We want to add a remote-controlled rescue buoy to the catalogue: a powered lifebuoy that a lifeguard, harbour crew or ship's deckhand throws in, steers to someone in trouble and drives back with them holding on. Today a second person has to swim out. Buyers are beach services, ports and small-boat operators. Reckon on 1,000 a year, and parts plus labour under €1,800 each, or they'll buy a used jet ski.

One person has to carry and throw it, so 16 kg at most, and it stows in a rack bay 1,100 x 950 x 250 mm. It gets thrown from quays and decks up to 15 m high, lands any way up, and must be ready to drive as it lies. With a floating adult in tow I want 10 km/h, and an hour of normal running on a charge. Each handhold must take a 500 N pull. It needs 400 N of spare buoyancy, and still 300 N if the outside is holed. It lives in salt water, IP67. Swimmers will grab it anywhere, so a 12 mm finger must not reach anything that turns. Radio control out to 1 km, and if the link drops it comes home by itself. At night we must see it from ahead, abeam and astern, whichever way up it floats.

We're a mid-sized marine products firm. In house there's injection, rotational and vacuum moulding, a laminating shop, CNC lathes and mills, sheet metal, welding and an assembly hall. Castings, extrusions, rubber parts, anodising, circuit boards and die-cut goods come from regular suppliers, and we buy motors, cells and marine fittings off the shelf.

# The design

**1. What the throw, the tow and the hands ask for**

A 15 m fall ends at √(2 × 9.81 × 15) = 17 m/s. I take 150 g as the design shock. The battery is the heaviest thing inside, about 2.5 kg, so it pushes with 2.5 × 150 × 9.81 = 3.7 kN. For buoy and towed adult together I assume a drag area of 0.024 m², which gives 93 N at 10 km/h. Nobody can right the buoy after the throw, so every function must work on either face.

**2. A U, so the casualty lies between the jets**

- A plain board would put a face's two pumps side by side, about 110 mm apart. A thrust difference of 100 N then turns it with only 5.5 N m, and the jets hit the person behind.
- In a U the pump axes lie 592 mm apart. The same difference gives 100 × 0.296 = 30 N m, so there is no rudder or steering nozzle to break.

The opening is about 415 to 440 mm wide and 516 deep in the middle. The casualty lies in it with chest and arms on the hull.

**3. Four pumps, of which the lower two run**

Open propellers lose to the finger rule. Two pumps at mid-thickness, each with an intake on both faces, also lose: at the tails the water stands near the middle plane, so the upper intake would draw air.

Each leg therefore carries two pumps back to back, 88 mm apart, each fed from its own face. An attitude sensor picks the lower pair, whose axes lie an estimated 40 mm under water. Two pockets 73 mm deep, two 3 mm intake plates and an 18 mm web make the leg 170 mm thick.

**4. Thrust without a gearbox**

- Each pump moves 12 l/s through a 42 mm outlet. Less the vanes, that is about 1,230 mm², so the jet leaves at 9.8 m/s.
- At 12.8 km/h (3.6 m/s) a pump pushes 1,000 × 0.012 × (9.8 − 3.6) = 74 N, so a pair gives about 150 N. That balances the assumed drag at that speed.
- The impeller needs 0.94 N m at 9,100 rpm, and seals and bush 0.05. The sealed outrunner is rated at 1.0 N m and peaks at 1.1. That leaves 1% on a calculated load, so it isn't shown to hold: the first pump's torque must be measured, and the blades' pitch made flatter if it exceeds 1.0. Direct drive saves a reducer in every pump.
- The motor's ball bearings take the thrust, and a wet acetal bush steadies the shaft's tail. The shaft's barrel end rocks on a cross pin, so bush and motor needn't line up exactly.
- Left and right impellers have opposite hands. Their drive pins differ (2.5 x 14 and 3 x 12 mm), so neither impeller seats on the other's shaft.
- Grille slots are 6 mm wide, and no round probe over 11 mm passes between the vanes at the outlet.

**5. One hollow hull with its handles grown on**

Injection-moulded halves would need about 0.5 m² × 30 MPa = 15 MN of clamping, and leave a seam all round. Laminating costs hours per hull. The cost aim settles it: rotomoulded polyethylene, 3.2 mm thick, gives shell, handles and rope lugs in one shot.

A handle is 34 x 29 mm outside, with about 2,100 mm³ of section modulus. If its two roots share 500 N, the farther one sees 250 N at 90 mm: 22.5 N m, or 11 MPa, where this plastic yields near 20.

Beads steamed in place fill the hull with 43 litres of foam, about 420 N of lift that a hole can't drain.

**6. A dry tub in a soft hull**

Polyethylene creeps, so the seals of the two large openings mustn't depend on its stiffness.

- The battery and control board sit in a separate PC-ABS tub with a sponge cord above and below its flange, each 4.8 mm squeezed to 3. Eight screws of its own hold the hull's lip to the lower seal.
- The hatch screws clamp steel sleeves, not plastic.
- On the far face an aluminium plate carries the speed controllers and gives their heat to the water. Its gasket goes from 6 mm to 4. An aluminium frame in two halves backs the gasket's seat from inside.

**7. Holding 30 cells through a landing**

Six cells in series and five in parallel give 21.6 V × 25 Ah = 540 Wh. At a mean of 400 W that is 81 minutes. Flat out, 110 A empties it in under 14 minutes, at 22 A a cell.

The pack stands between foam pads under an aluminium strap, and ribs as high as the cells hold it sideways. From 60 °C the control board limits the pumps to 50 A in all.

**8. Leads, lights and stop**

- Each motor's three-core cable runs up its own conduit in the foam to a round plug on its controller. Leads to hatch and cooling plate have loops, so both lift off to be unplugged.
- Each face has its own satellite and radio aerial. A compass in the nose, away from the battery current, helps it home.
- Three strobes are sunk in recesses of the hull, which shield their lenses in a landing: two in the shoulders, one between the legs.
- A rotary switch in the stern well cuts all four drives.

**9. How 1,000 a year are made**

- Hull: rotomoulded, then routed and drilled.
- Ducts, nozzles, impellers and intake plates: injection moulded in glass-filled nylon. One duct tool and one nozzle tool serve all four pumps.
- Hatch (ASA), liner and cell holders (PC-ABS), lenses (polycarbonate): injection moulded.
- Shafts and couplings: turned from 316 bar. Bushes: turned acetal.
- Motor mounts, cooling plate, backing frame, strap and copper plates: laser cut, then bent or milled where needed.
- Gasket and pads: die cut.
- Control, power and strobe boards: FR4, made and fitted with their parts by a supplier.
- Bought: motors, controllers, cells, battery management, fuse, aerials, compass, switch, sockets, seals, posts, conduits, rope.

**10. Order of assembly, and the way back in**

1. Press the web inserts into the hull, hold the conduits and steam the foam.
2. Pass the backing frame's halves through the near opening, bed them, and set the rivet nuts and grommets. Fit compass, strobes and stern fittings.
3. Build each pump on the bench. Slide it in from the tail, cable first, until the motor's neck seals in its grommet. Fix it with four posts, then the intake plate.
4. Weld the battery, strap it into the liner and screw the liner down.
5. Connect and close the cooling plate.
6. Bolt in the fuse link, connect and close the hatch, leak test, tie the ropes.

For service, unplug the motor behind the cooling plate. Four screws and four posts then free its pump.

**11. Check against the brief**

- Stowage: met, 1,000 x about 863 x 220 mm with slack rope; 850 wide over the lugs.
- Mass, 16 kg: to be tested. Added up piece by piece, with its cables, it comes to about 15 kg, so weigh the first one.
- 10 km/h in tow: not met with someone's weight on the handles, where the pumps draw air (see below). With the casualty lying between the legs: to be tested. Calculated 12.8, with the assumed drag area. At 10 km/h the pair pushes about 168 N, enough for 0.044 m² at most. So measure the drag of buoy and adult under tow; if it is higher, pumps and motors must grow.
- One hour: to be tested. 81 minutes if the mean is 400 W. A steady tow at 10 km/h takes about 2,376 W × (10 / 12.8)³ = 1,130 W, which lasts only 29 minutes. Whether normal running means that is still to be asked; if so, the battery must roughly double. That adds over 2 kg of cells, so more than 1 kg must then be saved elsewhere to keep within 16 kg.
- 500 N on a handhold: to be tested. Calculated 11 MPa in a handle. The ropes and their lugs get grabbed too, and their stress has yet to be calculated.
- Spare buoyancy, 400 N: met by estimate, 66 litres displaced less the weight, about 500 N. Holed, 300 N: to be tested, estimated over 350.
- 15 m throw: not met by the sum, and to be tested. At 150 g the cradle's root is estimated at 66 MPa, above PC-ABS's yield of about 60, so it may take a set. A dead-flat landing may be harsher still. So the cradle's root must be thickened until it stays well below yield; by how much has to be worked out from the shock measured in flat drops.
- IP67 and salt water: to be tested, each buoy for leaks and the first one for corrosion.
- 12 mm finger: met, with 6 mm slots at the grille and under 11 mm between the vanes at the outlet.
- Ready to drive as it lies: to be tested. Each face has its own pair of pumps and its own aerial.
- 1 km radio and the run home: to be tested.
- Lights: met ahead, abeam and astern while it floats empty, over 270 degrees in all, with the two gaps on the quarters. Not met with a casualty aboard, who can put the bow pair awash and hide the stern one. So strobes must also go higher up, on both sides of each face, so that a casualty can neither put them all awash nor hide them all, and where the hull is thin enough to keep them within its 220 mm: on its thickest part, lenses 16 mm proud on both faces would make 252, too much for the rack bay. That puts more lenses in the way of a landing, so the test throws must include them. Their places, and how nuts and leads get to them through the foam, have to be worked out, and the lights tried afloat with a casualty aboard.
- €1,800: not costed, so parts and labour must be added up before release. The one-piece hull, direct drive, shared pump tools and bought electronics serve it.

The main trade-off is at the handles. They are for pulling, not for leaning on. By estimate, 5 kg borne on them alone already lifts the impellers' upper tips out of the water, and 15 kg the pump axes too. The pumps then draw air until the weight moves aft. That would strand whoever hangs on there, so both handles must move aft until an adult's hanging weight leaves the lower impellers covered. The place has to be worked out and tried afloat, and the upper rope lugs may have to make way.

The model that follows doesn't yet have the shifted handles, the thicker cradle or the added strobes. All three must be in before release.

design.py (build123d, millimetres) builds the pieces and their assembly, and ends with product, the parts list, where each made piece names the folder of its shop programs. Its other words: bodies: what moves as one, the first standing still; joins: how the copies of a body hold; joints: a tree, each at 0 in the pose drawn; cables: drawn only; order: each copy with the way it comes from, and how far; show: about six seconds of the product at work; in_place: wound, tied or threaded where it sits; yearly: how many are made in a year; spec: the ratings, loads, sizes and flows of such a product; drives: what moves each axis; balances: it walks, flies, swims or balances. Part 1 of 3:

FILE: design.py
"""U-shaped remote-controlled rescue buoy with four pump-jets, standing on its tails."""
import math
from functools import cache

from build123d import *


# ------------------------------------------------------------------ hull
LENGTH, WIDTH, THICKNESS = 1000, 850, 220
WALL, MELT_RADIUS, MELT_SLOPE, TIP_Z = 3.2, 1.8, 45, 7
DRAFT, FINE_DRAFT, SHUT_OFF = 1, 0.6, 3  # the last where a mould's core shuts on its cavity
ROOT, SMALL_ROOT = 1.3, 0.8  # radii of the injection mouldings' inside corners, about half their walls
LEG_X = 296
WEB = 9  # half of the web between the two pump pockets of a leg
SHEET = 3.04  # stock aluminium sheet of the motor mounts, the cooling plate and the battery strap
POST_LENGTH = 70
PLATE_WIDTH, PLATE_LENGTH, PLATE_THICK, PLATE_CORNER, PLATE_GAP = 106, 283, 3, 7, 1.3
PLATE_BEVEL, GATE_PAD = 1.8, 14  # under the plate's rim; a pad at the tail edge breaks it and takes the mould's gate
LEDGE = WEB + SHEET + POST_LENGTH  # the intake plates lie on it
LEG_FACE = LEDGE + PLATE_THICK  # half of a leg's thickness
BAND_FACE = THICKNESS / 2
TAIL_CROWN, TAIL_EDGE = 250, 3  # radii of a leg's end, seen from the face, and of its edge

# Ribs of the right half, from the centre line to the tail: inner edge (x, z), outer edge (x, z); at the inner and the outer edge
# the half thickness, the reach of the rounded shoulder and its fullness (0.55 is an ellipse); how far the rib bows toward the tail.
BAND_RIBS = [
    (0, 516, 0, LENGTH, BAND_FACE, BAND_FACE, 18, 215, 0.8, 0.48, 0),
    (59, 521, 46, 996, BAND_FACE, BAND_FACE, 16, 212, 0.8, 0.48, 8),
    (118, 531, 91, 984, BAND_FACE, BAND_FACE, 15, 202, 0.8, 0.48, 16),
]
SHOULDER_RIBS = [
    (136, 534, 110, 975, 106, 98, 18, 205, 0.8, 0.41, 14),
    (151, 533, 187, 921, 105, 98, 22, 185, 0.77, 0.42, 4),
    (166, 527, 253, 841, 104, 98, 28, 152, 0.73, 0.46, 0),
    (179, 515, 310, 724, 103, 98, 34, 112, 0.69, 0.51, 0),
    (191, 496, 352, 610, 101, 98, 38, 78, 0.65, 0.54, 0),
    (201, 468, 377, 518, 99, 97, 40, 54, 0.62, 0.55, 0),
    (207, 423, 391, 440, 96, 96, 39, 42, 0.6, 0.55, 0),
]
THIGH_RIB = (208, 357, 389, 365, 92, 92, 36, 37, 0.58, 0.55, 0)
LEG_RIBS = [
    (209, 292, 385, 292, LEG_FACE, LEG_FACE, 29, 31, 0.56, 0.55, 0),
    (213, 150, 379, 150, LEG_FACE, LEG_FACE, 25, 25, 0.56, 0.55, 0),
    (221, -5, 371, -5, LEG_FACE, LEG_FACE, 19, 18, 0.56, 0.56, 0),
]

HANDLE_PATH = [(200, 866), (288, 886), (347, 776), (297, 718)]
HANDLE_BEND, HANDLE_BAR, HANDLE_DEPTH, HANDLE_EDGE = 27, 29, 34, 12
LUG_RADIUS, LUG_THICK, LUG_EDGE, LUG_NECK = 20, 20, 7, 30
EYE, EYE_FLARE = 10, 6
LUGS = [(372, 597, 18), (WIDTH / 2 - LUG_RADIUS, 411, 0), (397, 184, -3)]  # x, z, lean
HANDLE_BLEND, LUG_BLEND = 8, 3  # where they leave the hull
FINGER_SCOOP, FINGER_AT, FINGER_LEAN = (130, 32), (282, 797, 51), 116  # half length and radius; x, z and distance from the middle

POCKET_WIDTH, POCKET_END, POCKET_CORNER, POCKET_FILLET = 100, 280, 4, 2
REAR_POST, FRONT_POST = (42, 94), (38, 258)  # the plate's screws: across the leg, above the tail
POSTS = [(side * x, z) for x, z in (REAR_POST, FRONT_POST) for side in (-1, 1)]
WEB_INSERT = 8  # across its flats
PUMP_Y = 44
GROMMET_HOLE, GROMMET_SQUEEZE, GROMMET_BARB = 25, 0.4, 3  # on the pump's axis
GROMMET_Z = POCKET_END - (LEDGE - PUMP_Y) * math.tan(math.radians(DRAFT))

HATCH_Z, HATCH_WIDTH, HATCH_HEIGHT, HATCH_CORNER, HATCH_GAP = 658, 194, 218, 10, 1.5
HATCH_SCREWS = [(u, v) for u in (-85, 85) for v in (-97, 97)]
BOARD_SCREWS = [(u, v) for u in (-49, 49) for v in (-43, 43)]
PANEL_SCREWS = HATCH_SCREWS + [(i * u, j * v) for u, v in ((89, 33), (29, 101)) for i in (-1, 1) for j in (-1, 1)]
# Between the hatch's screws, the liner's own hold the hull's lip up to the lower seal; they fit one way round only
LINER_SCREWS = [(side * u, v) for u, v in ((91.5, 33), (91.5, -33), (27, 103.5), (33, -103.5)) for side in (-1, 1)]
SEAT = BAND_FACE - 16  # floor of the recess in each face
MOUTH, FAR_MOUTH = (158, 182, 24), (138, 162, 14)  # width, height and corner of the opening in the near and the far recess
GASKET_STEP = 3  # the rim of the far opening is sunk for the gasket, inside the ring of screws
STERN_WELL, STERN_DEPTH, STERN_EDGE = (144, 48, 20), 17, 4  # in the wall between the legs: above the water either way up
VENT_X, SWITCH_X, STROBE_X, SOCKET_X, STERN_HOLE = -54, -22, 18, 54, 16.5  # in the stern well
BEZEL, BEZEL_HIGH, BEZEL_SUNK, BEZEL_PLAY = (24, 24, 3), 5, 2, 0.25  # the main switch's square bezel lies in a pocket, and can't turn
# A niche in the far half of each shoulder holds a strobe inside the hull's outline, above the water either way up
NICHE_AT, NICHE_AIM, NICHE_SHELF = (166, 938), 40, 5  # x and z on the outline; degrees off the bow; from the middle plane
NICHE_WIDTH, NICHE_DEPTH, NICHE_CORNER, NICHE_EDGE, NICHE_STROBE = 100, 42, 16, 3, (6, 26)  # the strobe: toward the bow, and from the middle plane
RIVET_HOLE, RIVET_HEAD, RIVET_HEAD_HIGH, RIVET_THREAD = 7, 10, 1, (-5.5, -17)  # M5 closed-end rivet nut
LONG_RIVET_THREAD = (-11.5, -18)  # the same for a grip of 9
SMALL_RIVET_HOLE, SMALL_RIVET_HEAD, SMALL_RIVET_THREAD = 6, 9, (-5.5, -14)  # the same in M4
BAY = Plane.XZ.shift_origin((0, 0, HATCH_Z))  # frame of all that lies in the bay; its z points out through the hatch
STERN = Plane.XY.offset(BAND_RIBS[0][1] + STERN_DEPTH)  # floor of the stern well; its z points into the hull
SWITCH_SEAT = STERN.offset(BEZEL_SUNK).shift_origin((SWITCH_X, 0, STERN.origin.Z + BEZEL_SUNK))
# Mouth of each niche, in the plane of the far face; and each strobe's seat on the drafted rear wall, with its z into the hull.
NICHES = [Location((side * NICHE_AT[0], BAND_FACE, NICHE_AT[1]), (0, side * NICHE_AIM, 0)) * Rot(90, 180, 0) for side in (-1, 1)]
BOW_STROBES = [Plane(niche * Pos(side * NICHE_STROBE[0], -NICHE_DEPTH, 0) * Rot(DRAFT, 0, 0) * Pos(0, 0, NICHE_STROBE[1] - BAND_FACE) * Rot(90, 0, 0)) for side, niche in zip((-1, 1), NICHES)]

# ------------------------------------------------------------------ foam and conduits
# Foam fills the hull but for the bay: holed and flooded, the buoy still carries over 350 N.
BAY_ROOM = (142, 116)  # the foam leaves the bay free so far to each side, and so far forward
FOAM_FROM, FOAM_SHRINK, FOAM_GRIP = 20, 1, 0.2  # as it cools, it draws away from the hull and onto the conduits
CONDUIT, CONDUIT_BORE, CONDUIT_BEND = 25, 22, 110
CONDUIT_FROM, CONDUIT_TO = GROMMET_Z + WALL + GROMMET_BARB, (BAY_ROOM[0], 626)
STROBE_WAY, STROBE_WAY_LENGTH = 46, 220  # from the bay to each bow strobe, for its lead and a socket on its nut
COMPASS, COMPASS_LENGTH, COMPASS_Z, COMPASS_LEAD_IN = (24, 14, 3), 30, 930, 4  # in the nose, 270 from the middle of the battery

# ------------------------------------------------------------------ ropes
ROPE, KNOT_RADIUS, KNOT_PITCH = 7, 7, 6
HITCH_ALONG, TOP_KNOT = 33, (337, 706)  # the hitch lies this far from the handle's lower corner
LEFT_ROPE = dict(span=[(425, 328), (434, 280)], knot=(422, 217), tail=[(345, 676), (352, 658)])
RIGHT_ROPE = dict(span=[(407, 330), (397, 262)], knot=(399, 224), tail=[(362, 655), (388, 640)])

# ------------------------------------------------------------------ pump, about its own axis; -y is toward its intake plate
RIM, FLOOR = PUMP_Y - LEDGE, PUMP_Y - WEB
GRILLE_Z, GRILLE_WIDTH, GRILLE_LENGTH, GRILLE_SUNK = 183, 86, 116, 0.6
SLOT, SLOT_PITCH, SLOTS = 6, 10, 7
SIDE_SLOT = (39, 38, 4)  # x, length, width
KEEL, KEEL_DEPTH, KEEL_TIP, KEEL_FROM, KEEL_FULL = 3.2, 7, 1.2, 123, (129, 204)  # under each bar, at full depth between these two z
KEEL_TO = (240.5, 237, 229)  # from the middle bars outward: the keels run past the bars' roots
VENT, VENT_PITCH, VENTS = (10, 5), 9, 5
TRANSOM_Z, TRANSOM = 8.5, 3  # the plate turns down and closes the pocket at the tail
M3_HOLE, M4_HOLE, M5_HOLE = 3.4, 4.5, 5.5
M4_INSERT, INSERT_LENGTH, EDGE_BREAK, MOULD_PLAY = 5, 8, 0.4, 0.2
FRONT_SLOT = 6.5  # the front holes of plate and mount take up the hull's shrinkage

DUCT_WALL = 2.5  # the duct and all that follows in the pump
SCOOP = [(122, 45, 29), (134, 44.7, 27), (150, 44.2, 17), (168, 43.6, 0), (188, 42.3, -18), (210, 38, -29), (227, 30, -33), (242, 17, -35)]  # z, half width, bottom
BULKHEAD_Z, BULKHEAD_THICK, BULKHEAD_WIDTH = 119, 3, 96
JOINT_Z, JOINT_CIRCLE, JOINT_SCREWS, JOINT_BOSS, JOINT_PILOT = 107, 67, 6, 7, 2.4
SPIGOT, SPIGOT_LENGTH, SPIGOT_PLAY = 59.4, 2, 0.4
FOOT_WIDTH, WEB_BLEND = 9, 6
SHAFT_HOLE, SHAFT_SEAL, SHAFT_SEAL_WIDTH, SHAFT_SEAL_Z, SEAL_BOSS = 13, 15.875, 4, 180, 21  # lip seal 3/8 x 5/8 inch
MOUNT_Z, MOUNT_WIDTH, MOUNT_TOP, MOUNT_BEND, MOUNT_END = 212, 74, -25, 4, 266
MOUNT_X, MOUNT_SCREW_Y, MOUNT_PIN_Y, MOUNT_PIN = 30, -18, 6, 3
MOUNT_FOOT, MOUNT_FLARE_Z, MOUNT_WINDOW = 90, 246, (54, 20, 6, 244)  # window: width, length, corner, z

BORE, OUTLET, NOZZLE_END, NOZZLE_WALL, NOZZLE_FLANGE = 56, 42, 2, 2.2, 3
THROAT_Z = 74  # the bore starts to converge here
HUB, STATOR_Z, CONE_FROM, CONE_TO = 17, 63, 43, 23
VANES, VANE = 7, 1.4
BUSH, BUSH_LENGTH, BUSH_PRESS, JOURNAL, JOURNAL_PLAY = 10, 12, 0.08, 6, 0.15  # the press closes the bore by 0.06
CORED_SEAT = (BUSH - 0.2, BUSH - 0.5)  # at its mouth and at its shoulder, before reaming

IMPELLER_FROM, IMPELLER_TO, TIP_GAP, BLADES = 76, 102, 0.4, 3
# Blade sections from the trailing to the leading edge: angle, z, thickness along the shaft at root and tip.
# The pitch, 47 to 35, takes 0.94 N m at 9100 rpm, and the two lip seals and the bush 0.05: the motor's rated 1.0 N m covers both.
# Each pump moves 12 l/s: two push 225 N at rest, and 150 N at 12.8 km/h.
BLADE = [(0, 83, 1.5, 0.9), (17, 85.2, 2.9, 1.5), (34, 87.3, 3.8, 1.8), (51, 89.3, 4.0, 1.9), (68, 91.15, 3.6, 1.8), (85, 92.85, 2.7, 1.4), (102, 94.5, 1.3, 0.8)]
PARTING_LAND = 4  # degrees of level parting beyond each edge of a blade
RIGHT_PIN, LEFT_PIN, PIN_Z = (3, 12), (2.5, 14), 98.5  # diameter and length: neither impeller seats on the other's pin
SHAFT_BAR, SHAFT_SEAT, SHAFT_PLAY, SEAL_LEAD_IN = 9.525, 8, 0.02, (0.3, 1)
SHAFT_FROM, THREAD_FROM, THREAD_TO, SHAFT_TO = 52, 65, 79, 199
COUPLING, COUPLING_LENGTH, FLAT, SHAFT_FLAT = 17.462, 24, 0.5, 10
# The shaft's front end is a barrel, which rocks by a degree on the coupling's cross pin: the bush needn't lie in line with the motor.
CROSS_PIN, CROSS_PIN_PLAY, BARREL_LAND, BARREL_PLAY, BARREL_RELIEF = (3, 16), 0.2, 2, 0.05, 0.25
FLAT_Y = SHAFT_SEAT / 2 - FLAT
SET_SCREW_LENGTH = 5
CROSS_PIN_Z, SET_SCREW_Z = SHAFT_TO - COUPLING_LENGTH / 4, SHAFT_TO + COUPLING_LENGTH / 4

MOTOR_Z, MOTOR, MOTOR_LENGTH, MOTOR_BASE, MOTOR_PILOT = MOUNT_Z + SHEET, 54, 54, 9, 18
BELL, BELL_LENGTH, BELL_WALL, CAN_WALL = 50, 37, 4, 1.3
MOTOR_SEAL, MOTOR_SEAL_WIDTH, PILOT_Z = 14, 4, MOTOR_Z - 2
MOTOR_SCREWS = [(15 * math.cos(math.radians(a)), 15 * math.sin(math.radians(a))) for a in (45, 135, 225, 315)]  # M3 on a 30 circle
BEARING, BEARING_SPLIT, BEARING_WIDTH = 16, 10.6, 5  # 688
BEARING_Z = (MOTOR_Z + 3, MOTOR_Z + 42)
MOTOR_NECK, MOTOR_SHOULDER, MOTOR_OUTLET = 18, MOTOR_Z + 59, MOTOR_Z + 73  # the potted neck from which the cable leaves
MOTOR_CABLE = 12  # three 6 mm2 cores, each 5 across, in a braided sleeve; it lies dry from end to end

# Where each pump lies. A far pump is a near one turned about its leg.
PUMP_NAMES = ["left near", "left far", "right near", "right far"]
PUMPS = [Location((x, 0, 0), turn) * Location((0, -PUMP_Y, 0)) for x in (-LEG_X, LEG_X) for turn in (0, 180)]
CONDUITS = [Location((0, y, 0), turn) for turn in (180, 0) for y in (-PUMP_Y, PUMP_Y)]

# ------------------------------------------------------------------ bay, in the frame BAY
HATCH_SKIN, HATCH_UNDER, HATCH_BOSS_Z, HATCH_SPIGOT = 4, BAND_FACE - 8, 100, 18
HATCH_RIB, HATCH_RIB_HIGH, HATCH_RIBS_U, HATCH_RIBS_V = 2.2, 15, (-27, 27), (-58, -29, 0, 29)  # they bear a knee of 800 N
PATCH_AT = (0, 57)
KEY_PROUD, KEY_NOTCH = 3.5, 5  # a rib in the liner and a notch in the hatch's spigot: the hatch goes on one way round
WELL, WELL_DEPTH, CORNER_BOSS, DIMPLE, DIMPLE_DEPTH = 11, 5, 14, 7, 1.2
# Each hatch screw clamps a headed steel sleeve on its rivet nut: at 2 N m the sleeve bears 2.7 kN at 130 MPa, and the hatch only its seal's push, 3 MPa under the heads.
LIMITER, LIMITER_BORE, LIMITER_HEAD, LIMITER_PRESS = 7.5, 5.4, (10, 1), 0.1
LIMITER_LENGTH = BAND_FACE - WELL_DEPTH - SEAT - RIVET_HEAD_HIGH
SEAL_LINE, SEAL_CORD, GROOVE, GROOVE_DEPTH, LIP = (165, 189, 27.5), 4.8, 5.2, 3, 1.6
PIPS, PIP, PIP_GAP = 16, 1.8, 4.2  # pairs of pips pinch the cord, so that it stays in a groove that faces down
LINER, LINER_WALL, LINER_BASE, LINER_BOTTOM, LINER_EDGE = (156, 180, 23), 2.5, 3, -35, 5
CRADLE_WALL, CRADLE_HIGH, GUSSET, GUSSET_HIGH = 1.4, 14, 4, 11
STAY, STAY_DRAFT, STAY_PLAY = 1.5, 0.5, 0.3  # ribs as high as the cells, which bear both cell holders in a throw
CORNER_STAY = 58.5  # from the middle: these stand wholly in the tub's round corners
LINER_EAR = 9
BREATHER_AT, BREATHER_HOLE, MEMBRANE = (0, 77), 5, (10.2, 0.3)
LINER_FLOOR, LINER_PARTING = LINER_BOTTOM + LINER_BASE, (SEAT + HATCH_UNDER) / 2
LINER_WEB = (SEAT + GROOVE_DEPTH, HATCH_UNDER - GROOVE_DEPTH)
GLANDS, GLAND_HOLE = [(-16, -69), (16, -69)], 16.2
FEED_AT, FEED_LENGTH, COAX_FEEDS, COAX_FEED, COAX_FEED_LENGTH, COAX_HOLE = (-42, -69), 18, [(39, -63), (45, -76)], 6.35, 9, 6.5  # sealed sockets for harness and far aerial
SPACER, SPACER_LENGTH, SPACER_THREAD, PCB = 8, 15, 6.5, 1.6
CONTROL_BOARD = (112, 100)
CONTROL_Z = HATCH_BOSS_Z - SPACER_LENGTH

CELL, CELL_LENGTH, CELL_PITCH, SERIES, PARALLEL = 21.1, 70.6, 22.5, 6, 5  # 21700
CELL_BUTTON, CELL_RING = (10, 0.6), (20.3, 11, 0.5)  # the plus pole; the insulating ring round it
PACK_V, PAD, PAD_CORNER = 13, (134, 112, 6), 11  # the lower pad fills the cradle, so that a throw loads the floor close to its walls
UPPER_PAD_V = PACK_V - 3  # clear of the balance leads
CELLS_FROM = LINER_FLOOR + PAD[2]
CELLS_TO = CELLS_FROM + CELL_LENGTH
ROWS = [(k - (SERIES - 1) / 2) * CELL_PITCH for k in range(SERIES)]
COLUMNS = [(k - (PARALLEL - 1) / 2) * CELL_PITCH for k in range(PARALLEL)]
HOLDER_RIM, HOLDER_DEPTH, HOLDER_STOP, HOLDER_STOP_HIGH, HOLDER_CORE = 12.3, 8, 15, 1.5, 6.5
BUS, BUS_LENGTH, BUS_EDGE, BUS_HOLE = 0.46, 104, 8, 15.6
TAB_WIDTH, TAB_OUT, TAB_HIGH, TAB_BEND, TAB_HOLE, TAB_CORNER = 60, 12, 28.5, 1, M5_HOLE, 3  # 25 mm2 beside the hole
TAP_WIDTH, TAP_END, TAP_V, TAP_HOLE = 5, 57, 54.7, 1.6  # each bus plate's tongue for its balance lead
STRAP_Z, STRAP, STRAP_NOTCH = 50, (120, 143), (60, 20, 4)
STRAP_POSTS = [(side * u, PACK_V + v) for u, v in ((31, -65.5), (44, 65.5)) for side in (-1, 1)]
STRAP_TOP = STRAP_Z + SHEET
TERMINAL_Z = 66.5
FUSE_AT, FUSE_SIZE, FUSE_EARS = (-16, -2), (22, 54, 8), 33
BMS_AT, BMS_SIZE, BMS_EARS = (31, 10), (54, 84, 8), 48
STRAP_STUDS = [(u, v + side * ears) for (u, v), ears in ((FUSE_AT, FUSE_EARS), (BMS_AT, BMS_EARS)) for side in (-1, 1)]
EAR, EAR_THICK, STUD, STUD_LENGTH = 8, 3, 3, 12
BLIND_STUD, BLIND_STUD_DEPTH, BLIND_STUD_LENGTH = 4.4, 1.9, 10  # concealed-head M3 stud: its hole doesn't pierce the plate

PANEL_IN = -SEAT - RIVET_HEAD_HIGH  # the cooling plate bears on the rivet nuts' heads
PANEL_OUT = PANEL_IN - SHEET
GASKET, GASKET_PLAY = 6, 1  # squeezed by 2, a third
PANEL_SCREW_HOLE = 6.6  # takes up the scatter of the rivet nuts
# The far rivet nuts clamp a frame behind the hull's wall. Its rebate backs the gasket's seat, so that the polyethylene is only pressed, not bent.
BACKING, BACKING_RIM, BACKING_EAR, BACKING_HOLE, BACKING_PLAY = 4.76, 8, 16, 7.3, 1
BEDDING = 1.2  # a bed of epoxy filler between frame and wall evens out the moulding's free inner side, and hardens before the nuts are set; it is left out
LONG_GRIP = WALL + BEDDING + BACKING
REBATE = WALL + BACKING_PLAY  # so far past the gasket's step
ESC_AT, ESC_SIZE, ESC_EARS = [(-26, -54), (-26, -4), (26, -54), (26, -4)], (50, 30, 18), 20.5
# The motor's round plug is 2.2 under the grommet's bore, and coned at its back. It lies on the inner half of each controller's top: its cable has a whole bend's room inside the far opening.
MOTOR_PLUG, MOTOR_PLUG_END, MOTOR_PLUG_CONE, MOTOR_SOCKET = 15, 24, 5, (12, 17, 17)
AERIAL_AT, PANEL_HOLE = (0, 45), 16.2
LENS, LENS_PITCH, LENS_HOLE, LENS_BORE, LENS_LENGTH, LENS_THREAD_FROM = 25, 1.5, 25.5, 20.2, 11, 2.5  # its barrel is M25 x 1.5
LENS_DOME, LENS_WALL, LENS_PROUD, LENS_FLANGE, LENS_FLANGE_THICK = 24, 1.8, 16, 37, 3.5
STROBE_BOARD, STROBE_PROUD = 20, 12
VENT_SEAT, STERN_STROBE, SOCKET_SEAT = (STERN.shift_origin((x, 0, STERN.origin.Z)) for x in (VENT_X, STROBE_X, SOCKET_X))
STROBES = [*BOW_STROBES, STERN_STROBE]
PANEL_HOLES = [*((seat, STERN_HOLE) for seat in (VENT_SEAT, SWITCH_SEAT, SOCKET_SEAT)), *((seat, LENS_HOLE) for seat in STROBES)]  # through the hull's wall
LENS_RING, LENS_GROOVE = (28, 2), (2.7, 1.5)
SWITCH_LENGTH, SOCKET_LENGTH, AERIAL_LENGTH, VENT_LENGTH, PATCH = 19, 16, 9, 10, (48, 48, 6)
POWER_BOARD, POWER_AT = (122, 66), (0, 45)
POWER_SCREWS = [(u, v) for u in (-42, 42) for v in (-27, 27)]
POWER_Z = PANEL_IN + SPACER_LENGTH
# Sockets on the boards, in each board's own frame.
BATTERY_POSTS, LUG_PITCH = {"plus": (-16, -24), "minus": (16, -24)}, 14  # each lead's two-hole lug lies on a second post, further out
ESC_POSTS, POST_HIGH = [{"plus": (u, aft), "minus": (u, front)} for u in (-53.5, 53.5) for aft, front in ((-10, 24), (-24, 10))], 6.5  # a bolted lug a pole
SIGNAL_SOCKETS = [(-32, 26), (-21, 26), (32, 26), (21, 26)]
HARNESS_SOCKET, SWITCH_SOCKET, STROBE_SOCKETS, CHARGE_SOCKET = (-17, 16), (-1, 16), [(-10, 26), (10, 26), (0, 26)], (-21, -13)
CONTROL_SOCKET, COMPASS_SOCKET, BMS_SOCKET = (26, -44), (-22, -44), (-26, 44)
NEAR_COAX, FAR_COAX = [(-51, 22), (-51, -14)], [(-51, 12), (-51, -24)]  # satellite, radio
ESC_STUDS = [(u, v + side * ESC_EARS) for u, v in ESC_AT for side in (-1, 1)]
POWER_STUDS = [(POWER_AT[0] + u, POWER_AT[1] + v) for u, v in POWER_SCREWS]
PANEL_STUDS = ESC_STUDS + POWER_STUDS

BASE = (Align.CENTER, Align.CENTER, Align.MIN)


def slope(degrees):
    return math.tan(math.radians(degrees))


def half_section(*points):
    """A closed outline of (radius, z), to revolve about z."""
    with BuildSketch(Plane.XZ) as section:
        with BuildLine():
            Polyline(*points, close=True)
        make_face()
    return section.sketch


def band(z, width, height, corner, grow=0.0):
    """A rounded rectangle at height z, grown all round."""
    with BuildSketch(Plane.XY.offset(z)) as outline:
        RectangleRounded(width + 2 * grow, height + 2 * grow, corner + grow)
    return outline.sketch


def circles(z, places, diameter):
    with BuildSketch(Plane.XY.offset(z)) as discs:
        with Locations(*places):
            Circle(diameter / 2)
    return discs.sketch


def at_level(edges, z):
    return edges.filter_by_position(Axis.Z, z - 0.1, z + 0.1)


def ring_wall(z, size, inside, outside, height):
    """A drafted wall along a rounded rectangle, between two offsets from it."""
    with BuildPart() as wall:
        extrude(band(z, *size, outside), amount=height, taper=FINE_DRAFT)
        extrude(band(z, *size, inside), amount=height, taper=-FINE_DRAFT, mode=Mode.SUBTRACT)
    return wall.part


# ================================================================== hull
def eased(fullness, reach, height, wall):
    """How full a shoulder is on the inside, so that its wall stays even."""
    bulge = 0.75 * fullness * reach * height - wall * (math.hypot(reach, height) - 0.625 * height - 0.5 * reach)
    return bulge / (0.375 * (2 * reach * height - wall * (0.75 * height + reach)))


def rib(row, inner=0.0, outer=0.0, face=0.0):
    """One section of the hull, set in from its inner edge, its outer edge and its two faces."""
    xi, zi, xo, zo, hi, ho, ri, ro, ki, ko, bow = row
    across = Vector(xo - xi, 0, zo - zi)
    end, plane = across.length, Plane((xi, 0, zi), x_dir=across, z_dir=across.cross(Vector(0, 1, 0)))
    a, b, c, d = Vector(inner, 0), Vector(ri + face / 4, hi - face), Vector(end - ro - face / 4, ho - face, -bow), Vector(end - outer, 0)
    way, ki, ko = (c - b).normalized(), eased(ki, ri, hi, face), eased(ko, ro, ho, face)
    with BuildLine() as section:
        Bezier(a, (a.X, ki * b.Y), b - way * ki * (b.X - a.X), b)
        Line(b, c)
        Bezier(c, c + way * ko * (d.X - c.X), (d.X, ko * c.Y), d)
        mirror(about=Plane.XZ)
    return plane * section.wire()


def hull_runs(wall):
    """The sections of the right half in runs, which meet at the creases; with wall, those of the room inside."""
    top, foot = BAND_RIBS[-1], SHOULDER_RIBS[0]
    step = [tuple(a + (b - a) * (t if k < 4 else t * t * (3 - 2 * t)) for k, (a, b) in enumerate(zip(top, foot))) for t in (0.25, 0.5, 0.75)]
    rows = [*BAND_RIBS, *step, *SHOULDER_RIBS, THIGH_RIB, *LEG_RIBS]

    def slant(k, edge):
        before, after, row = rows[k - 1], rows[min(k + 1, len(rows) - 1)], rows[k]
        along = Vector(after[edge] - before[edge], after[edge + 1] - before[edge + 1]).normalized()
        return abs(along.cross(Vector(row[2] - row[0], row[3] - row[1]).normalized()).Z) if k else 1

    steep = dict(zip(step, (0.45, 0.6, 0.45)))  # the band's flank keeps its wall: its inner ribs bow less
    ribs = {row: rib((*row[:-1], row[-1] - wall * steep.get(row, 0)), wall / slant(k, 0), wall / slant(k, 2), wall * (1.1 if row in step else 1)) for k, row in enumerate(rows)}
    runs = [BAND_RIBS, [top, *step, foot], SHOULDER_RIBS, [SHOULDER_RIBS[-1], THIGH_RIB, LEG_RIBS[0]], LEG_RIBS]
    return [[ribs[row] for row in run] for run in runs]


def crown(x, inset):
    """What lies beyond the crowned end of the leg at x."""
    with BuildPart() as beyond:
        with BuildSketch(Plane.XZ):
            with Locations((x, 0)):
                Rectangle(TAIL_CROWN, TAIL_CROWN / 2)
            with Locations((x, TAIL_CROWN)):
                Circle(TAIL_CROWN - inset, mode=Mode.SUBTRACT)
        extrude(amount=THICKNESS, both=True)
    return beyond.part


@cache
def hull_loft(wall):
    centre, *right = hull_runs(wall)
    centre = [section.mirror(Plane.YZ) for section in centre[:0:-1]] + centre
    left = [[section.mirror(Plane.YZ) for section in run] for run in right]
    faces = [face for run in [centre, *right, *left] for face in Shell.make_loft(run).faces()]
    closed = Solid(Shell([*faces, Face(right[-1][-1]), Face(left[-1][-1])])).fix()
    ends = [crown(x, wall) for x in (-LEG_X, LEG_X)]
    with BuildPart() as body:
        add(closed, clean=False)
        add(ends, mode=Mode.SUBTRACT, clean=False)
        if not wall:
            fillet(body.edges().filter_by(lambda edge: edge.center().Z < REAR_POST[1] / 2), TAIL_EDGE)
    return body.part


def finger_scoops(wall):
    """A shallow hollow in each face of the right shoulder, beside the handle."""
    with BuildPart() as hollow:
        with BuildSketch():
            Ellipse(FINGER_SCOOP[0] + wall, FINGER_SCOOP[1] + wall)
            split(bisect_by=Plane.XZ)
        revolve(axis=Axis.X)
    return [Plane.XZ * Location((*FINGER_AT[:2], side * FINGER_AT[2]), FINGER_LEAN) * hollow.part for side in (-1, 1)]


def handle(wall):
    with BuildPart() as grip:
        with BuildLine(Plane.XZ) as path:
            FilletPolyline(*HANDLE_PATH, radius=HANDLE_BEND)
        with BuildSketch(Plane(path.line @ 0, x_dir=(0, 1, 0), z_dir=path.line % 0)):
            RectangleRounded(HANDLE_DEPTH - 2 * wall, HANDLE_BAR - 2 * wall, HANDLE_EDGE - wall)
        sweep()
    return grip.part


def lug(wall):
    with BuildPart() as ear:
        with BuildSketch():
            with Locations((-LUG_NECK / 2, 0)):
                SlotCenterToCenter(LUG_NECK, 2 * (LUG_RADIUS - wall))
        extrude(amount=LUG_THICK / 2 - wall, both=True)
        fillet(ear.edges().filter_by(Plane.XY), LUG_EDGE - wall)
    return ear.part


def eye(wall):
    """The mould's pin for a rope eye, flared at both ends; with wall, the pin with its skin of plastic."""
    bore, face, flare = EYE / 2 + wall, LUG_THICK / 2 - wall, EYE_FLARE - wall
    with BuildPart() as pin:
        with BuildSketch(Plane.XZ):
            with BuildLine():
                RadiusArc((bore, face - flare), (bore + 0.7 * flare, face), 1.1 * flare)
                Polyline((bore + 0.7 * flare, face), (bore + 0.7 * flare + 1, face + 1), (0, face + 1), (0, 0), (bore, 0), (bore, face - flare))
            make_face()
            mirror(about=Plane.XZ)
        revolve()
    return pin.part


def sunk(plane, width, height, corner, depth, edge, wall):
    """The mould's steel for a drafted recess under a plane; with wall, that steel with its skin of plastic."""
    above = 10
    grow = wall + above * slope(DRAFT)
    with BuildPart() as steel:
        with BuildSketch(plane.offset(above)):
            RectangleRounded(width + 2 * grow, height + 2 * grow, corner + grow)
        extrude(amount=-(above + depth + wall), taper=DRAFT)
        fillet(steel.faces().sort_by(Axis(plane.origin, plane.z_dir))[0].edges(), edge + 0.6 * wall)
    return steel.part


def plate_seat(length, wall):
    """The mould's steel for the countersink in which a plate's bevel sits; with wall, that steel with its skin of plastic."""
    low, high = -PLATE_THICK - 2 * WALL / 3 - wall, PLATE_THICK
    with BuildPart() as steel:
        for height in (low, high):
            add(band(height, PLATE_WIDTH, length, PLATE_CORNER, PLATE_GAP + height + 1.42 * wall))
        loft(ruled=True)
    return steel.part


def stern_well(wall):
    """The mould's loose piece for the well between the legs; with wall, that steel with its skin of plastic."""
    return sunk(Plane(STERN.offset(-STERN_DEPTH).origin, x_dir=(1, 0, 0), z_dir=(0, 0, -1)), *STERN_WELL, STERN_DEPTH, STERN_EDGE, wall)


def bezel_pocket(wall):
    """On the same loose piece: the square pocket that keys the main switch; with wall, that steel under the mound that the melt lays over it."""
    with BuildPart() as steel:
        extrude(SWITCH_SEAT.offset(wall) * band(0, *BEZEL, BEZEL_PLAY + wall / 2), amount=-BEZEL_SUNK - 1, taper=-(MELT_SLOPE if wall else DRAFT))
    return steel.part


def niches(wall):
    """The far half's steel for the bow strobes' niches; with wall, that steel with its skin of plastic."""
    return [sunk(Plane(niche), NICHE_WIDTH, 2 * NICHE_DEPTH, NICHE_CORNER, BAND_FACE - NICHE_SHELF, POCKET_FILLET, wall) for niche in NICHES]


def and_turned(shapes):
    """These shapes, and the same turned about the long axis: the hull is alike either way up."""
    return [*shapes, *(shape.rotate(Axis.Z, 180) for shape in shapes)]


@cache
def hull_skin(wall=0.0):
    """The hull as its mould shapes it; with wall, the room inside it, whose corners the melt rounds."""
    past = 20  # the pockets run out at the tails
    places = [Plane.XZ * Location((x, z), lean) for x, z, lean in LUGS]
    legs = [Plane.XZ.shift_origin((x, 0, -past / 2)) for x in (-LEG_X, LEG_X)]
    body, handles, lugs = hull_loft(wall), and_turned([handle(wall)]), and_turned([place * lug(wall) for place in places])
    recess = sunk(BAY.offset(BAND_FACE), HATCH_WIDTH + 2 * HATCH_GAP, HATCH_HEIGHT + 2 * HATCH_GAP, HATCH_CORNER + HATCH_GAP, BAND_FACE - SEAT, POCKET_FILLET, wall)
    pockets = [sunk(Plane(leg * Pos(0, POCKET_END / 2, LEDGE)), POCKET_WIDTH, POCKET_END + past, POCKET_CORNER, LEDGE - WEB, POCKET_FILLET, wall) for leg in legs]
    seats = [leg * Pos(0, PLATE_LENGTH / 2, LEG_FACE) * plate_seat(PLATE_LENGTH + past, wall) for leg in legs]
    step = sunk(BAY.offset(SEAT), *MOUTH, GASKET_STEP, GASKET_PLAY, wall).rotate(Axis.Z, 180)
    well, key, bow = stern_well(wall), bezel_pocket(wall), niches(wall)
    hollows = [*seats, *finger_scoops(1.1 * wall), *(place * eye(wall) for place in places)]
    with BuildPart() as skin:
        add(body, clean=False)
        for fittings, blend in ((handles, HANDLE_BLEND), (lugs, LUG_BLEND)):
            add(fittings, clean=False)
            fillet([edge for edge in skin.edges(Select.NEW) if abs(edge.center().Y) < HANDLE_DEPTH], blend + wall)
        add([*and_turned([recess, *pockets]), well], mode=Mode.SUBTRACT, clean=False)
        if wall:
            lips = skin.edges(Select.NEW).filter_by(lambda edge: edge.center().Z > LENGTH / 2)
            fillet(lips + skin.edges().filter_by(lambda edge: edge.center().Z < past), MELT_RADIUS)
            with BuildSketch(Plane.YZ):  # it also fills the narrow tips beside each plate's end
                Polygon((LEDGE - 6, TIP_Z), (LEG_FACE, TIP_Z), (LEG_FACE, TIP_Z + 10), align=None)
                mirror(about=Plane.YZ)
            extrude(amount=WIDTH / 2, both=True, mode=Mode.SUBTRACT, clean=False)
        add([*and_turned(hollows), step, key], mode=Mode.SUBTRACT, clean=False)
        add(bow, mode=Mode.SUBTRACT, clean=False)
        chamfer(skin.edges(Select.NEW), 0.9 * MELT_RADIUS) if wall else fillet(skin.edges(Select.NEW), NICHE_EDGE)
        with BuildSketch(Plane.XZ):
            with Locations(*[(leg + x, z) for leg in (-LEG_X, LEG_X) for x, z in POSTS]):
                Circle(0.53 * WEB_INSERT + wall) if wall else RegularPolygon(WEB_INSERT / 2, 6, major_radius=False, rotation=30)
        extrude(amount=WEB + 1, both=True, mode=Mode.SUBTRACT, clean=False)
        if wall:
            chamfer(skin.edges(Select.NEW).filter_by(lambda edge: 1 < abs(edge.center().Y) < WEB), 0.9 * MELT_RADIUS)
    return skin.part


def make_hull():
    """Rotomoulded shell with handles and lugs; the two bay openings and the small holes are cut afterwards."""
    outside, inside = hull_skin(), hull_skin(WALL)
    with BuildPart() as hull:
        add(outside, clean=False)
        add(inside, mode=Mode.SUBTRACT, clean=False)
        for level, mouth, holes in ((SEAT, MOUTH, [(HATCH_SCREWS, RIVET_HOLE), (LINER_SCREWS, SMALL_RIVET_HOLE)]), (-SEAT, FAR_MOUTH, [(PANEL_SCREWS, RIVET_HOLE)])):
            with BuildSketch(BAY.offset(level)):
                RectangleRounded(*mouth)
                for places, diameter in holes:
                    with Locations(*places):
                        Circle(diameter / 2)
            extrude(amount=GASKET_STEP + 2 * WALL, both=True, mode=Mode.SUBTRACT, clean=False)
        extrude(circles(POCKET_END, [on_pump(pump, 0, 0, 0) for pump in PUMPS], GROMMET_HOLE), amount=2 * WALL, both=True, mode=Mode.SUBTRACT, clean=False)
        extrude([seat * circles(0, [(0, 0)], diameter).face() for seat, diameter in PANEL_HOLES], amount=2 * WALL, both=True, mode=Mode.SUBTRACT, clean=False)
    return hull.part


def on_pump(pump, x, y, z):
    return (pump * Pos(x, y, z)).position


def in_bay(u, v, w):
    return BAY.from_local_coords((u, v, w))


def make_conduit(outside=CONDUIT, bore=CONDUIT_BORE):
    """From a grommet's nose up the right leg, and round into the bay: a cable that is pushed into the grommet comes out there."""
    with BuildPart() as tube:
        with BuildLine(Plane.XZ):
            FilletPolyline((LEG_X, CONDUIT_FROM), (LEG_X, CONDUIT_TO[1]), CONDUIT_TO, radius=CONDUIT_BEND)
        with BuildSketch(Plane.XY.offset(CONDUIT_FROM)):
            with Locations((LEG_X, 0)):
                Circle(outside / 2)
                if bore:
                    Circle(bore / 2, mode=Mode.SUBTRACT)
        sweep()
    return tube.part


def make_foam():
    """Beads are poured into the hull and steamed, and set rigid. Meanwhile mandrels hold the conduits, and a collapsible core keeps the bay, the compass's socket and the ways to the bow strobes free."""
    wall, front = WALL + FOAM_SHRINK, HATCH_Z + BAY_ROOM[1]
    room, hollows, way = hull_loft(wall), [*and_turned(finger_scoops(1.1 * wall)), *niches(wall + MELT_RADIUS)], make_conduit(CONDUIT - FOAM_GRIP, 0)
    with BuildPart() as foam:  # what creeps into handles, lugs, webs and tips is left out
        add(room, clean=False)
        add(hollows, mode=Mode.SUBTRACT, clean=False)
        with BuildSketch(Plane.XZ):
            with Locations((0, front)):
                Rectangle(2 * BAY_ROOM[0], LENGTH / 2, align=(Align.CENTER, Align.MAX))
            with Locations((-LEG_X, 0), (LEG_X, 0)):
                Rectangle(PLATE_WIDTH + 2 * wall, 2 * (PLATE_LENGTH + wall))
            Rectangle(WIDTH, 2 * FOAM_FROM)
        extrude(amount=THICKNESS, both=True, mode=Mode.SUBTRACT, clean=False)
        add([place * way for place in CONDUITS], mode=Mode.SUBTRACT, clean=False)
        extrude([seat * circles(0, [(0, 0)], STROBE_WAY).face() for seat in BOW_STROBES], amount=STROBE_WAY_LENGTH, mode=Mode.SUBTRACT, clean=False)
        stations = ((front, COMPASS_LEAD_IN), (COMPASS_Z, MOULD_PLAY), (COMPASS_Z + COMPASS_LENGTH, MOULD_PLAY))
        loft([band(z, *COMPASS, grow) for z, grow in stations], ruled=True, mode=Mode.SUBTRACT, clean=False)
    return foam.part


def make_rope(span, knot, tail):
    """Hitched round a handle's root, led through two eyes and knotted to the third; drawn on the right side."""
    def at(point, y, way=Vector(), far=0.0):
        return Vector(point[0], y, point[1]) + way * far

    lie, pair, bite = LUG_THICK / 2 + ROPE / 2 + 0.2, ROPE / 2 + 0.4, 0.6
    bar = (at(HANDLE_PATH[-1], 0) - at(HANDLE_PATH[-2], 0)).normalized()
    hitch = Plane(at(HANDLE_PATH[-2], 0, bar, HITCH_ALONG), x_dir=(0, 1, 0), z_dir=bar)
    root = hitch.from_local_coords((0, -(HANDLE_BAR + ROPE) / 2 - 1))
    down, up = (at(TOP_KNOT, 0) - root).normalized(), (at(knot, 0) - at(LUGS[2], 0)).normalized()
    end = [root + Vector(0, pair, 0), at(TOP_KNOT, pair, down, 12), at(tail[0], pair + 4), at(tail[1], pair + 4)]
    line = [root - Vector(0, pair, 0), at(TOP_KNOT, -pair, down, 12)]
    for before, place, after in ((TOP_KNOT, LUGS[0], LUGS[1]), (LUGS[0], LUGS[1], span[0])):
        come, go = ((at(other, 0) - at(place, 0)).normalized() for other in (before, after))
        line += [at(place, -lie, come, 22), at(place, -lie), at(place, lie), at(place, lie, go, 22)]
    line += [at(span[0], 5), at(span[1], 0), at(knot, -pair, up, 12), at(knot, -pair, up, -8)]
    line += [at(LUGS[2], y, up, far) for y, far in ((-lie, 17), (-lie, 0), (lie, 0), (lie, 17))]
    line += [at(knot, pair, up, -8), at(knot, pair, up, 14)]
    turn = band(0, HANDLE_DEPTH, HANDLE_BAR, HANDLE_EDGE, ROPE / 2 - bite).wire()
    paths = [hitch * Pos(0, 0, side * KNOT_PITCH / 2) * turn for side in (-1, 1)]
    for points in (end, line):
        with BuildLine() as strand:
            FilletPolyline(*points, radius=ROPE)
        paths.append(strand.wire())
    with BuildPart() as rope:
        for path in paths:
            with BuildSketch(Plane(path @ 0, z_dir=path % 0)):
                Circle(ROPE / 2)
            sweep(path=path)
        for place, way in ((TOP_KNOT, down), (knot, up)):
            with Locations(*[Plane(at(place, 0, way, 2 + k * KNOT_PITCH), x_dir=(0, 1, 0), z_dir=way) for k in (-1, 0, 1)]):
                Torus(KNOT_RADIUS, ROPE / 2)
    return rope.part


def make_left_rope():
    drawn = make_rope(**LEFT_ROPE)
    with BuildPart() as rope:
        add(drawn)
        mirror(about=Plane.YZ, mode=Mode.REPLACE)
    return rope.part


def make_right_rope():
    return make_rope(**RIGHT_ROPE)


# ================================================================== pump
FACE_PLANE = Plane.XZ.offset(-RIM)  # x across the leg, y up the leg, z out through the intake plate


def make_intake_plate():
    """Oval grille, five openings that flood the motor pocket, and a transom that closes the pocket round the nozzle."""
    def chord(x):
        return GRILLE_LENGTH * math.sqrt(1 - (2 * x / GRILLE_WIDTH) ** 2)

    with BuildPart() as keels:  # they taper off in front, where the scoop's ramp rises to the plate
        for k, end in enumerate(KEEL_TO):
            with BuildSketch(Plane.YZ.offset((k + 0.5) * SLOT_PITCH)):
                Polygon((RIM, KEEL_FROM), (RIM + KEEL_DEPTH / 2, KEEL_FROM), *[(RIM + KEEL_DEPTH, z) for z in KEEL_FULL], (RIM + KEEL_TIP, end), (RIM, end), align=None)
            extrude(amount=KEEL, both=True)
        mirror(about=Plane.YZ)
        with BuildSketch(FACE_PLANE):
            with Locations((0, KEEL_FROM + PLATE_LENGTH / 2)):
                with GridLocations(SLOT_PITCH, 0, SLOTS - 1, 1):
                    Rectangle(KEEL, PLATE_LENGTH)
        extrude(amount=-2 * KEEL_DEPTH, taper=DRAFT, mode=Mode.INTERSECT)
    with BuildPart() as plate:
        with BuildSketch(FACE_PLANE) as outline:
            Rectangle(PLATE_WIDTH, PLATE_LENGTH, align=(Align.CENTER, Align.MIN))
            fillet(outline.vertices().group_by(Axis.Y)[-1], PLATE_CORNER)
            with Locations((0, TAIL_CROWN)):
                Circle(TAIL_CROWN, mode=Mode.INTERSECT)
        extrude(amount=PLATE_THICK)
        fillet(plate.faces().sort_by(Axis.Y)[0].edges(), 0.8)
        chamfer(plate.faces().sort_by(Axis.Y)[-1].edges(), PLATE_BEVEL)
        with BuildSketch(FACE_PLANE):
            add(outline.sketch_local)
            Rectangle(GATE_PAD, 2 * PLATE_THICK, mode=Mode.INTERSECT)
        extrude(amount=PLATE_BEVEL)
        with BuildSketch(FACE_PLANE):
            with Locations((0, TRANSOM_Z + TRANSOM / 2)):
                Rectangle(POCKET_WIDTH - 3, TRANSOM)
        extrude(amount=RIM - FLOOR + 1, taper=FINE_DRAFT)
        fillet(plate.edges(Select.LAST).filter_by(Axis.X).group_by(Axis.Y)[0], PLATE_THICK / 2)
        with BuildSketch():
            notch, flare = OUTLET / 2 + NOZZLE_WALL + 1.1, FLOOR * slope(3)
            Circle(notch)
            Polygon((-notch, 0), (notch, 0), (notch + flare, FLOOR), (-notch - flare, FLOOR), align=None)
        extrude(amount=TRANSOM_Z + TRANSOM + 1, mode=Mode.SUBTRACT)
        with BuildSketch(FACE_PLANE.offset(PLATE_THICK)):
            with Locations((0, GRILLE_Z)):
                Ellipse(GRILLE_WIDTH / 2 + 0.5, GRILLE_LENGTH / 2 + 1)
        extrude(amount=-GRILLE_SUNK, mode=Mode.SUBTRACT)
        add(keels.part)
        fillet(plate.edges(Select.LAST).group_by(Axis.Y)[0], SMALL_ROOT)
        with BuildSketch(FACE_PLANE):
            for x in [(k - (SLOTS - 1) / 2) * SLOT_PITCH for k in range(SLOTS)]:
                with Locations((x, GRILLE_Z)):
                    SlotOverall(chord(x) - abs(x) / SLOT_PITCH, SLOT, rotation=90)
            with Locations((-SIDE_SLOT[0], GRILLE_Z), (SIDE_SLOT[0], GRILLE_Z)):
                SlotOverall(*SIDE_SLOT[1:], rotation=90)
            with Locations((0, FRONT_POST[1])):
                with GridLocations(VENT_PITCH, 0, VENTS, 1):
                    SlotOverall(*VENT, rotation=90)
            with Locations(*POSTS[:2]):
                Circle(M4_HOLE / 2)
            with Locations(*POSTS[2:]):
                SlotOverall(FRONT_SLOT, M4_HOLE, rotation=90)
        extrude(amount=PLATE_THICK, both=True, mode=Mode.SUBTRACT)
    return plate.part


def scoop_section(plane, half, bottom, top):
    with BuildSketch(plane) as section:
        with BuildLine():
            depth = bottom - top
            Bezier((half, top), (half - 0.6 * depth * slope(1.5), top + 0.6 * depth), (0.6 * half, bottom), (0, bottom))
            mirror(about=Plane.YZ)
            Line((-half, top), (half, top))
        make_face()
    return section.sketch


@cache
def scoop(wall):
    """The water's way from the grille down a ramp to the impeller; with wall, the body round it."""
    sections = []
    for k, (z, half, bottom) in enumerate(SCOOP):
        before, after = SCOOP[max(k - 1, 0)], SCOOP[min(k + 1, len(SCOOP) - 1)]
        wide, deep = (wall * math.hypot(1, (after[i] - before[i]) / (after[0] - before[0])) for i in (1, 2))
        plane = Plane.XY.offset(z + (wall if k == len(SCOOP) - 1 else 0))
        if k == 0:  # the rear wall leans, so that the slide draws
            plane = Plane.XY.offset(z - 1) if wall else Plane((0, 0, z - 0.3), x_dir=(1, 0, 0), z_dir=(0, -slope(FINE_DRAFT), 1))
        sections.append(scoop_section(plane, half + wide, bottom + deep, RIM - (0.4 if wall else 0.8)))
    with BuildPart() as trough:
        loft(sections)
        if not wall:
            fillet(trough.faces().sort_by(Axis.Z)[0].edges().filter_by(lambda edge: edge.center().Y > RIM), ROOT)
    return trough.part


def joint_screws():
    return [place.position for place in PolarLocations(JOINT_CIRCLE / 2, JOINT_SCREWS).local_locations]

def make_duct():
    """Intake scoop with a bulkhead and ring for the nozzle, two feet, a boss for the shaft's seal, and two webs that carry the motor mount."""
    outside, inside, screws = scoop(DUCT_WALL), scoop(0), joint_screws()
    bosses, pins = ([(side * MOUNT_X, y) for side in (-1, 1)] for y in (MOUNT_SCREW_Y, MOUNT_PIN_Y))
    web, seat, seal_top = MOUNT_Z - SCOOP[0][0] - 8, SHAFT_SEAL / 2, SHAFT_SEAL_Z + SHAFT_SEAL_WIDTH + EDGE_BREAK
    with BuildPart() as insert_holes:  # cored down to the scoop's wall
        extrude(circles(MOUNT_Z, bosses, M4_INSERT), amount=-INSERT_LENGTH)
        extrude(circles(MOUNT_Z - INSERT_LENGTH, bosses, M4_INSERT - 0.2), amount=INSERT_LENGTH - web / 2, taper=FINE_DRAFT)
        add(outside, mode=Mode.SUBTRACT)
    with BuildPart() as duct:
        with BuildSketch(Plane.XY.offset(MOUNT_Z)) as webs:
            with Locations(*[(x, (MOUNT_SCREW_Y + MOUNT_PIN_Y) / 2) for x, _ in pins]):
                Rectangle(1.8, MOUNT_PIN_Y - MOUNT_SCREW_Y)
            for places, diameter in ((pins, 4), (bosses, 9)):
                with Locations(*places):
                    Circle(diameter / 2)
            fillet(webs.edges().filter_by(Axis.Y).vertices(), WEB_BLEND)
        extrude(amount=-web, taper=-FINE_DRAFT)
        extrude(circles(seal_top, [(0, 0)], SEAL_BOSS), amount=SCOOP[2][0] - seal_top, taper=-FINE_DRAFT)
        add(outside)
        fillet(duct.edges(Select.NEW), ROOT)
        add(insert_holes.part, mode=Mode.SUBTRACT)
        extrude(circles(MOUNT_Z, pins, MOUNT_PIN - MOULD_PLAY), amount=SHEET - 0.2)
        extrude(circles(BULKHEAD_Z, [(0, 0)], 2 * BULKHEAD_WIDTH), amount=BULKHEAD_THICK)
        fillet(duct.edges(Select.NEW).filter_by(lambda edge: edge.center().Y > RIM), ROOT)
        extrude(circles(JOINT_Z, [(0, 0)], SPIGOT + 4), amount=BULKHEAD_Z - JOINT_Z, taper=-FINE_DRAFT)
        extrude(circles(JOINT_Z, screws, JOINT_BOSS - 0.3), amount=BULKHEAD_Z - JOINT_Z, taper=-FINE_DRAFT)
        toe = REAR_POST[1] - 6
        for side in (-1, 1):
            for z in (toe, BULKHEAD_Z):
                rise = (z - REAR_POST[1] - 3.5) * slope(FINE_DRAFT)
                with BuildSketch(Plane.XY.offset(z)):
                    with Locations((side * REAR_POST[0], FLOOR)):
                        Rectangle(FOOT_WIDTH - 0.3 + 2 * rise, SHEET + rise, align=(Align.CENTER, Align.MAX))
            loft()
        fillet(at_level(duct.edges(), BULKHEAD_Z).filter_by(lambda edge: edge.length < BULKHEAD_WIDTH), ROOT)
        with BuildSketch() as bulkhead:
            with Locations((0, (RIM + FLOOR) / 2)):
                Rectangle(BULKHEAD_WIDTH, FLOOR - RIM)
            chamfer(bulkhead.vertices().group_by(Axis.Y)[-1], 1.4)
        extrude(amount=PLATE_LENGTH, mode=Mode.INTERSECT)
        add(inside, mode=Mode.SUBTRACT)
        revolve(duct_bore(), mode=Mode.SUBTRACT)
        extrude(circles(JOINT_Z, screws, JOINT_PILOT), amount=BULKHEAD_Z - JOINT_Z, taper=FINE_DRAFT, mode=Mode.SUBTRACT)
        extrude(circles(SHAFT_SEAL_Z, [(0, 0)], SHAFT_HOLE), amount=SCOOP[2][0] - SHAFT_SEAL_Z, taper=FINE_DRAFT, mode=Mode.SUBTRACT)
        revolve(half_section((0, SHAFT_SEAL_Z), (seat, SHAFT_SEAL_Z), (seat, seal_top - EDGE_BREAK), (seat + EDGE_BREAK, seal_top), (0, seal_top)), mode=Mode.SUBTRACT)
        with BuildSketch(Plane.XZ.offset(-FLOOR)):
            with Locations(*POSTS[:2]):
                Circle(M4_HOLE / 2)
        extrude(amount=2 * SHEET, mode=Mode.SUBTRACT)
    return duct.part


def bore_at(z):
    """Radius of the impeller's bore, which opens toward the duct by its draft."""
    return BORE / 2 + (z - THROAT_Z) * slope(FINE_DRAFT)


def duct_bore():
    step, end, mouth = JOINT_Z + SPIGOT_LENGTH + 0.2, SCOOP[0][0] + 0.5, bore_at(JOINT_Z)
    socket = (SPIGOT + SPIGOT_PLAY) / 2
    return half_section((0, JOINT_Z), (socket + EDGE_BREAK, JOINT_Z), (socket, JOINT_Z + EDGE_BREAK), (socket, step), (mouth, step), (mouth - 0.2, end), (0, end))


def nozzle_section(wall, top):
    """The water's way through the nozzle; with wall, the body round it."""
    throat, outlet, third = BORE / 2 + wall, OUTLET / 2 + wall, (THROAT_Z - NOZZLE_END) / 3
    with BuildSketch(Plane.XZ) as section:
        with BuildLine():
            Bezier((throat, THROAT_Z), (throat - 0.3, THROAT_Z - third), (outlet + 0.5, NOZZLE_END + third), (outlet, NOZZLE_END))
            Polyline((outlet, NOZZLE_END), (0, NOZZLE_END), (0, top), (bore_at(top) + wall, top), (throat, THROAT_Z))
        make_face()
    return section.sketch


CONE_RADIUS = HUB / 2 + (STATOR_Z - CONE_FROM) * slope(FINE_DRAFT)


def nozzle_eye():
    """The room round and behind the stator's cone, inside the vanes; the mould's halves shut on its side."""
    front, end = CONE_RADIUS + ROOT + EDGE_BREAK, NOZZLE_END - 1
    return half_section((0, CONE_FROM), (front, CONE_FROM), (front + (CONE_FROM - end) * slope(SHUT_OFF), end), (0, end))


def make_nozzle(cored=False):
    """Impeller bore, stator and outlet in one; the vanes run to the outlet and keep fingers out."""
    screws, top, shoulder = joint_screws(), JOINT_Z + SPIGOT_LENGTH, STATOR_Z - BUSH_LENGTH
    mouth, seat = CORED_SEAT if cored else (BUSH, BUSH)
    hub = half_section((0, STATOR_Z), (HUB / 2, STATOR_Z), (HUB / 2 + (STATOR_Z - NOZZLE_END) * slope(FINE_DRAFT), NOZZLE_END), (0, NOZZLE_END))
    with BuildPart() as nozzle:
        with BuildSketch(Plane.XY.offset(STATOR_Z)):
            with PolarLocations((HUB + BORE) / 4, VANES, start_angle=90):
                Rectangle((BORE - HUB) / 2 + 3, VANE)
        extrude(amount=NOZZLE_END - STATOR_Z, taper=-FINE_DRAFT)
        revolve(nozzle_section(NOZZLE_WALL / 2, top), mode=Mode.INTERSECT)
        for carrier in (hub, nozzle_section(NOZZLE_WALL, JOINT_Z) - nozzle_section(0, top)):
            revolve(carrier)
            fillet(nozzle.edges(Select.NEW).filter_by(lambda edge: edge.length > STATOR_Z - CONE_FROM and CONE_TO < edge.center().Z < CONE_FROM), ROOT)
        revolve(nozzle_eye(), mode=Mode.SUBTRACT)
        revolve(half_section((0, CONE_FROM), (CONE_RADIUS, CONE_FROM), (3, CONE_TO), (0, CONE_TO)))
        revolve(half_section((0, STATOR_Z), (mouth / 2 + 0.4, STATOR_Z), (mouth / 2, STATOR_Z - 0.4), (seat / 2, shoulder), (CORED_SEAT[1] / 2 - 0.1, shoulder), (CORED_SEAT[1] / 2 - 0.2, CONE_FROM),
                             (1.5, CONE_TO + 6), (1.4, CONE_TO), (0, CONE_TO)), mode=Mode.SUBTRACT)
        with BuildSketch(Plane.XY.offset(JOINT_Z)):
            Circle(SPIGOT / 2 + 2)
            with Locations(*screws):
                Circle(JOINT_BOSS / 2 + 0.2)
                Circle(1.6, mode=Mode.SUBTRACT)
            Circle(SPIGOT / 2, mode=Mode.SUBTRACT)
        extrude(amount=-NOZZLE_FLANGE)
        revolve(half_section((bore_at(JOINT_Z), JOINT_Z), (SPIGOT / 2, JOINT_Z), (SPIGOT / 2, top - 0.3), (SPIGOT / 2 - 0.3, top), (bore_at(top), top)))
    return nozzle.part


def blade_plane(angle):
    """Through the shaft at this angle: x outward, y along the shaft."""
    return Plane.XZ.rotated((0, 0, angle))


def under_blades():
    """The room that the mould's core fills: up to each blade's middle, and down a slope from its leading edge to the next one's trailing edge."""
    root, tip, low = HUB / 2 - 1, BORE / 2 + 5, IMPELLER_FROM - 2
    climb = [section[:2] for section in BLADE]
    (lead, high), trail, foot = climb[-1], 360 / BLADES, climb[0][1]
    fall = [(lead, high), (lead + PARTING_LAND, high), (trail - PARTING_LAND, foot), (trail, foot)]
    with BuildPart() as ramp:
        for stations in (climb, fall):
            for angle, z in stations:
                with BuildSketch(blade_plane(angle)):
                    Polygon((root, low), (tip, low), (tip, z), (root, z), align=None)
            loft(ruled=stations is fall)
    return [place * ramp.part for place in PolarLocations(0, BLADES).local_locations]


def make_right_impeller(cored=False, pin=RIGHT_PIN):
    """Three right-handed blades of rising pitch; the hub's slot takes the drive pin. The hub's draft turns round under each blade."""
    root, tip, lean = HUB / 2 - 1.5, BORE / 2 + 1, (IMPELLER_TO - IMPELLER_FROM) * slope(FINE_DRAFT)
    with BuildPart() as blade:
        for angle, z, thick, thin in BLADE:
            with BuildSketch(blade_plane(angle)):
                Polygon((root, z - thick / 2), (tip, z - thin / 2), (tip, z + thin / 2), (root, z + thick / 2), align=None)
        loft()
        revolve(half_section((0, IMPELLER_FROM), (bore_at(IMPELLER_FROM) - TIP_GAP, IMPELLER_FROM), (bore_at(IMPELLER_TO) - TIP_GAP, IMPELLER_TO), (0, IMPELLER_TO)), mode=Mode.INTERSECT)
    with BuildPart() as impeller:
        revolve(half_section((0, IMPELLER_FROM), (HUB / 2, IMPELLER_FROM), (HUB / 2 - lean, IMPELLER_TO - 1), (HUB / 2 - 1, IMPELLER_TO), (0, IMPELLER_TO)))
        add(under_blades(), mode=Mode.SUBTRACT)
        revolve(half_section((0, IMPELLER_FROM), (HUB / 2 - 2 * lean, IMPELLER_FROM), (HUB / 2 - lean - 0.05, IMPELLER_TO - 3), (0, IMPELLER_TO - 3)))
        with PolarLocations(0, BLADES):
            add(blade.part)
        extrude(circles(IMPELLER_FROM, [(0, 0)], SHAFT_SEAT - 0.3 * cored), amount=IMPELLER_TO - IMPELLER_FROM, taper=FINE_DRAFT * cored, mode=Mode.SUBTRACT)
        with BuildSketch(Plane.XY.offset(PIN_Z - pin[0] / 2)):
            Rectangle(pin[0] + MOULD_PLAY, pin[1] + 2 * MOULD_PLAY)
        extrude(amount=IMPELLER_TO - PIN_Z + pin[0] / 2, taper=-FINE_DRAFT, mode=Mode.SUBTRACT)
    return impeller.part


def make_left_impeller(cored=False):
    right = make_right_impeller(cored, LEFT_PIN)
    with BuildPart() as impeller:
        add(right)
        mirror(about=Plane.YZ, mode=Mode.REPLACE)
    return impeller.part
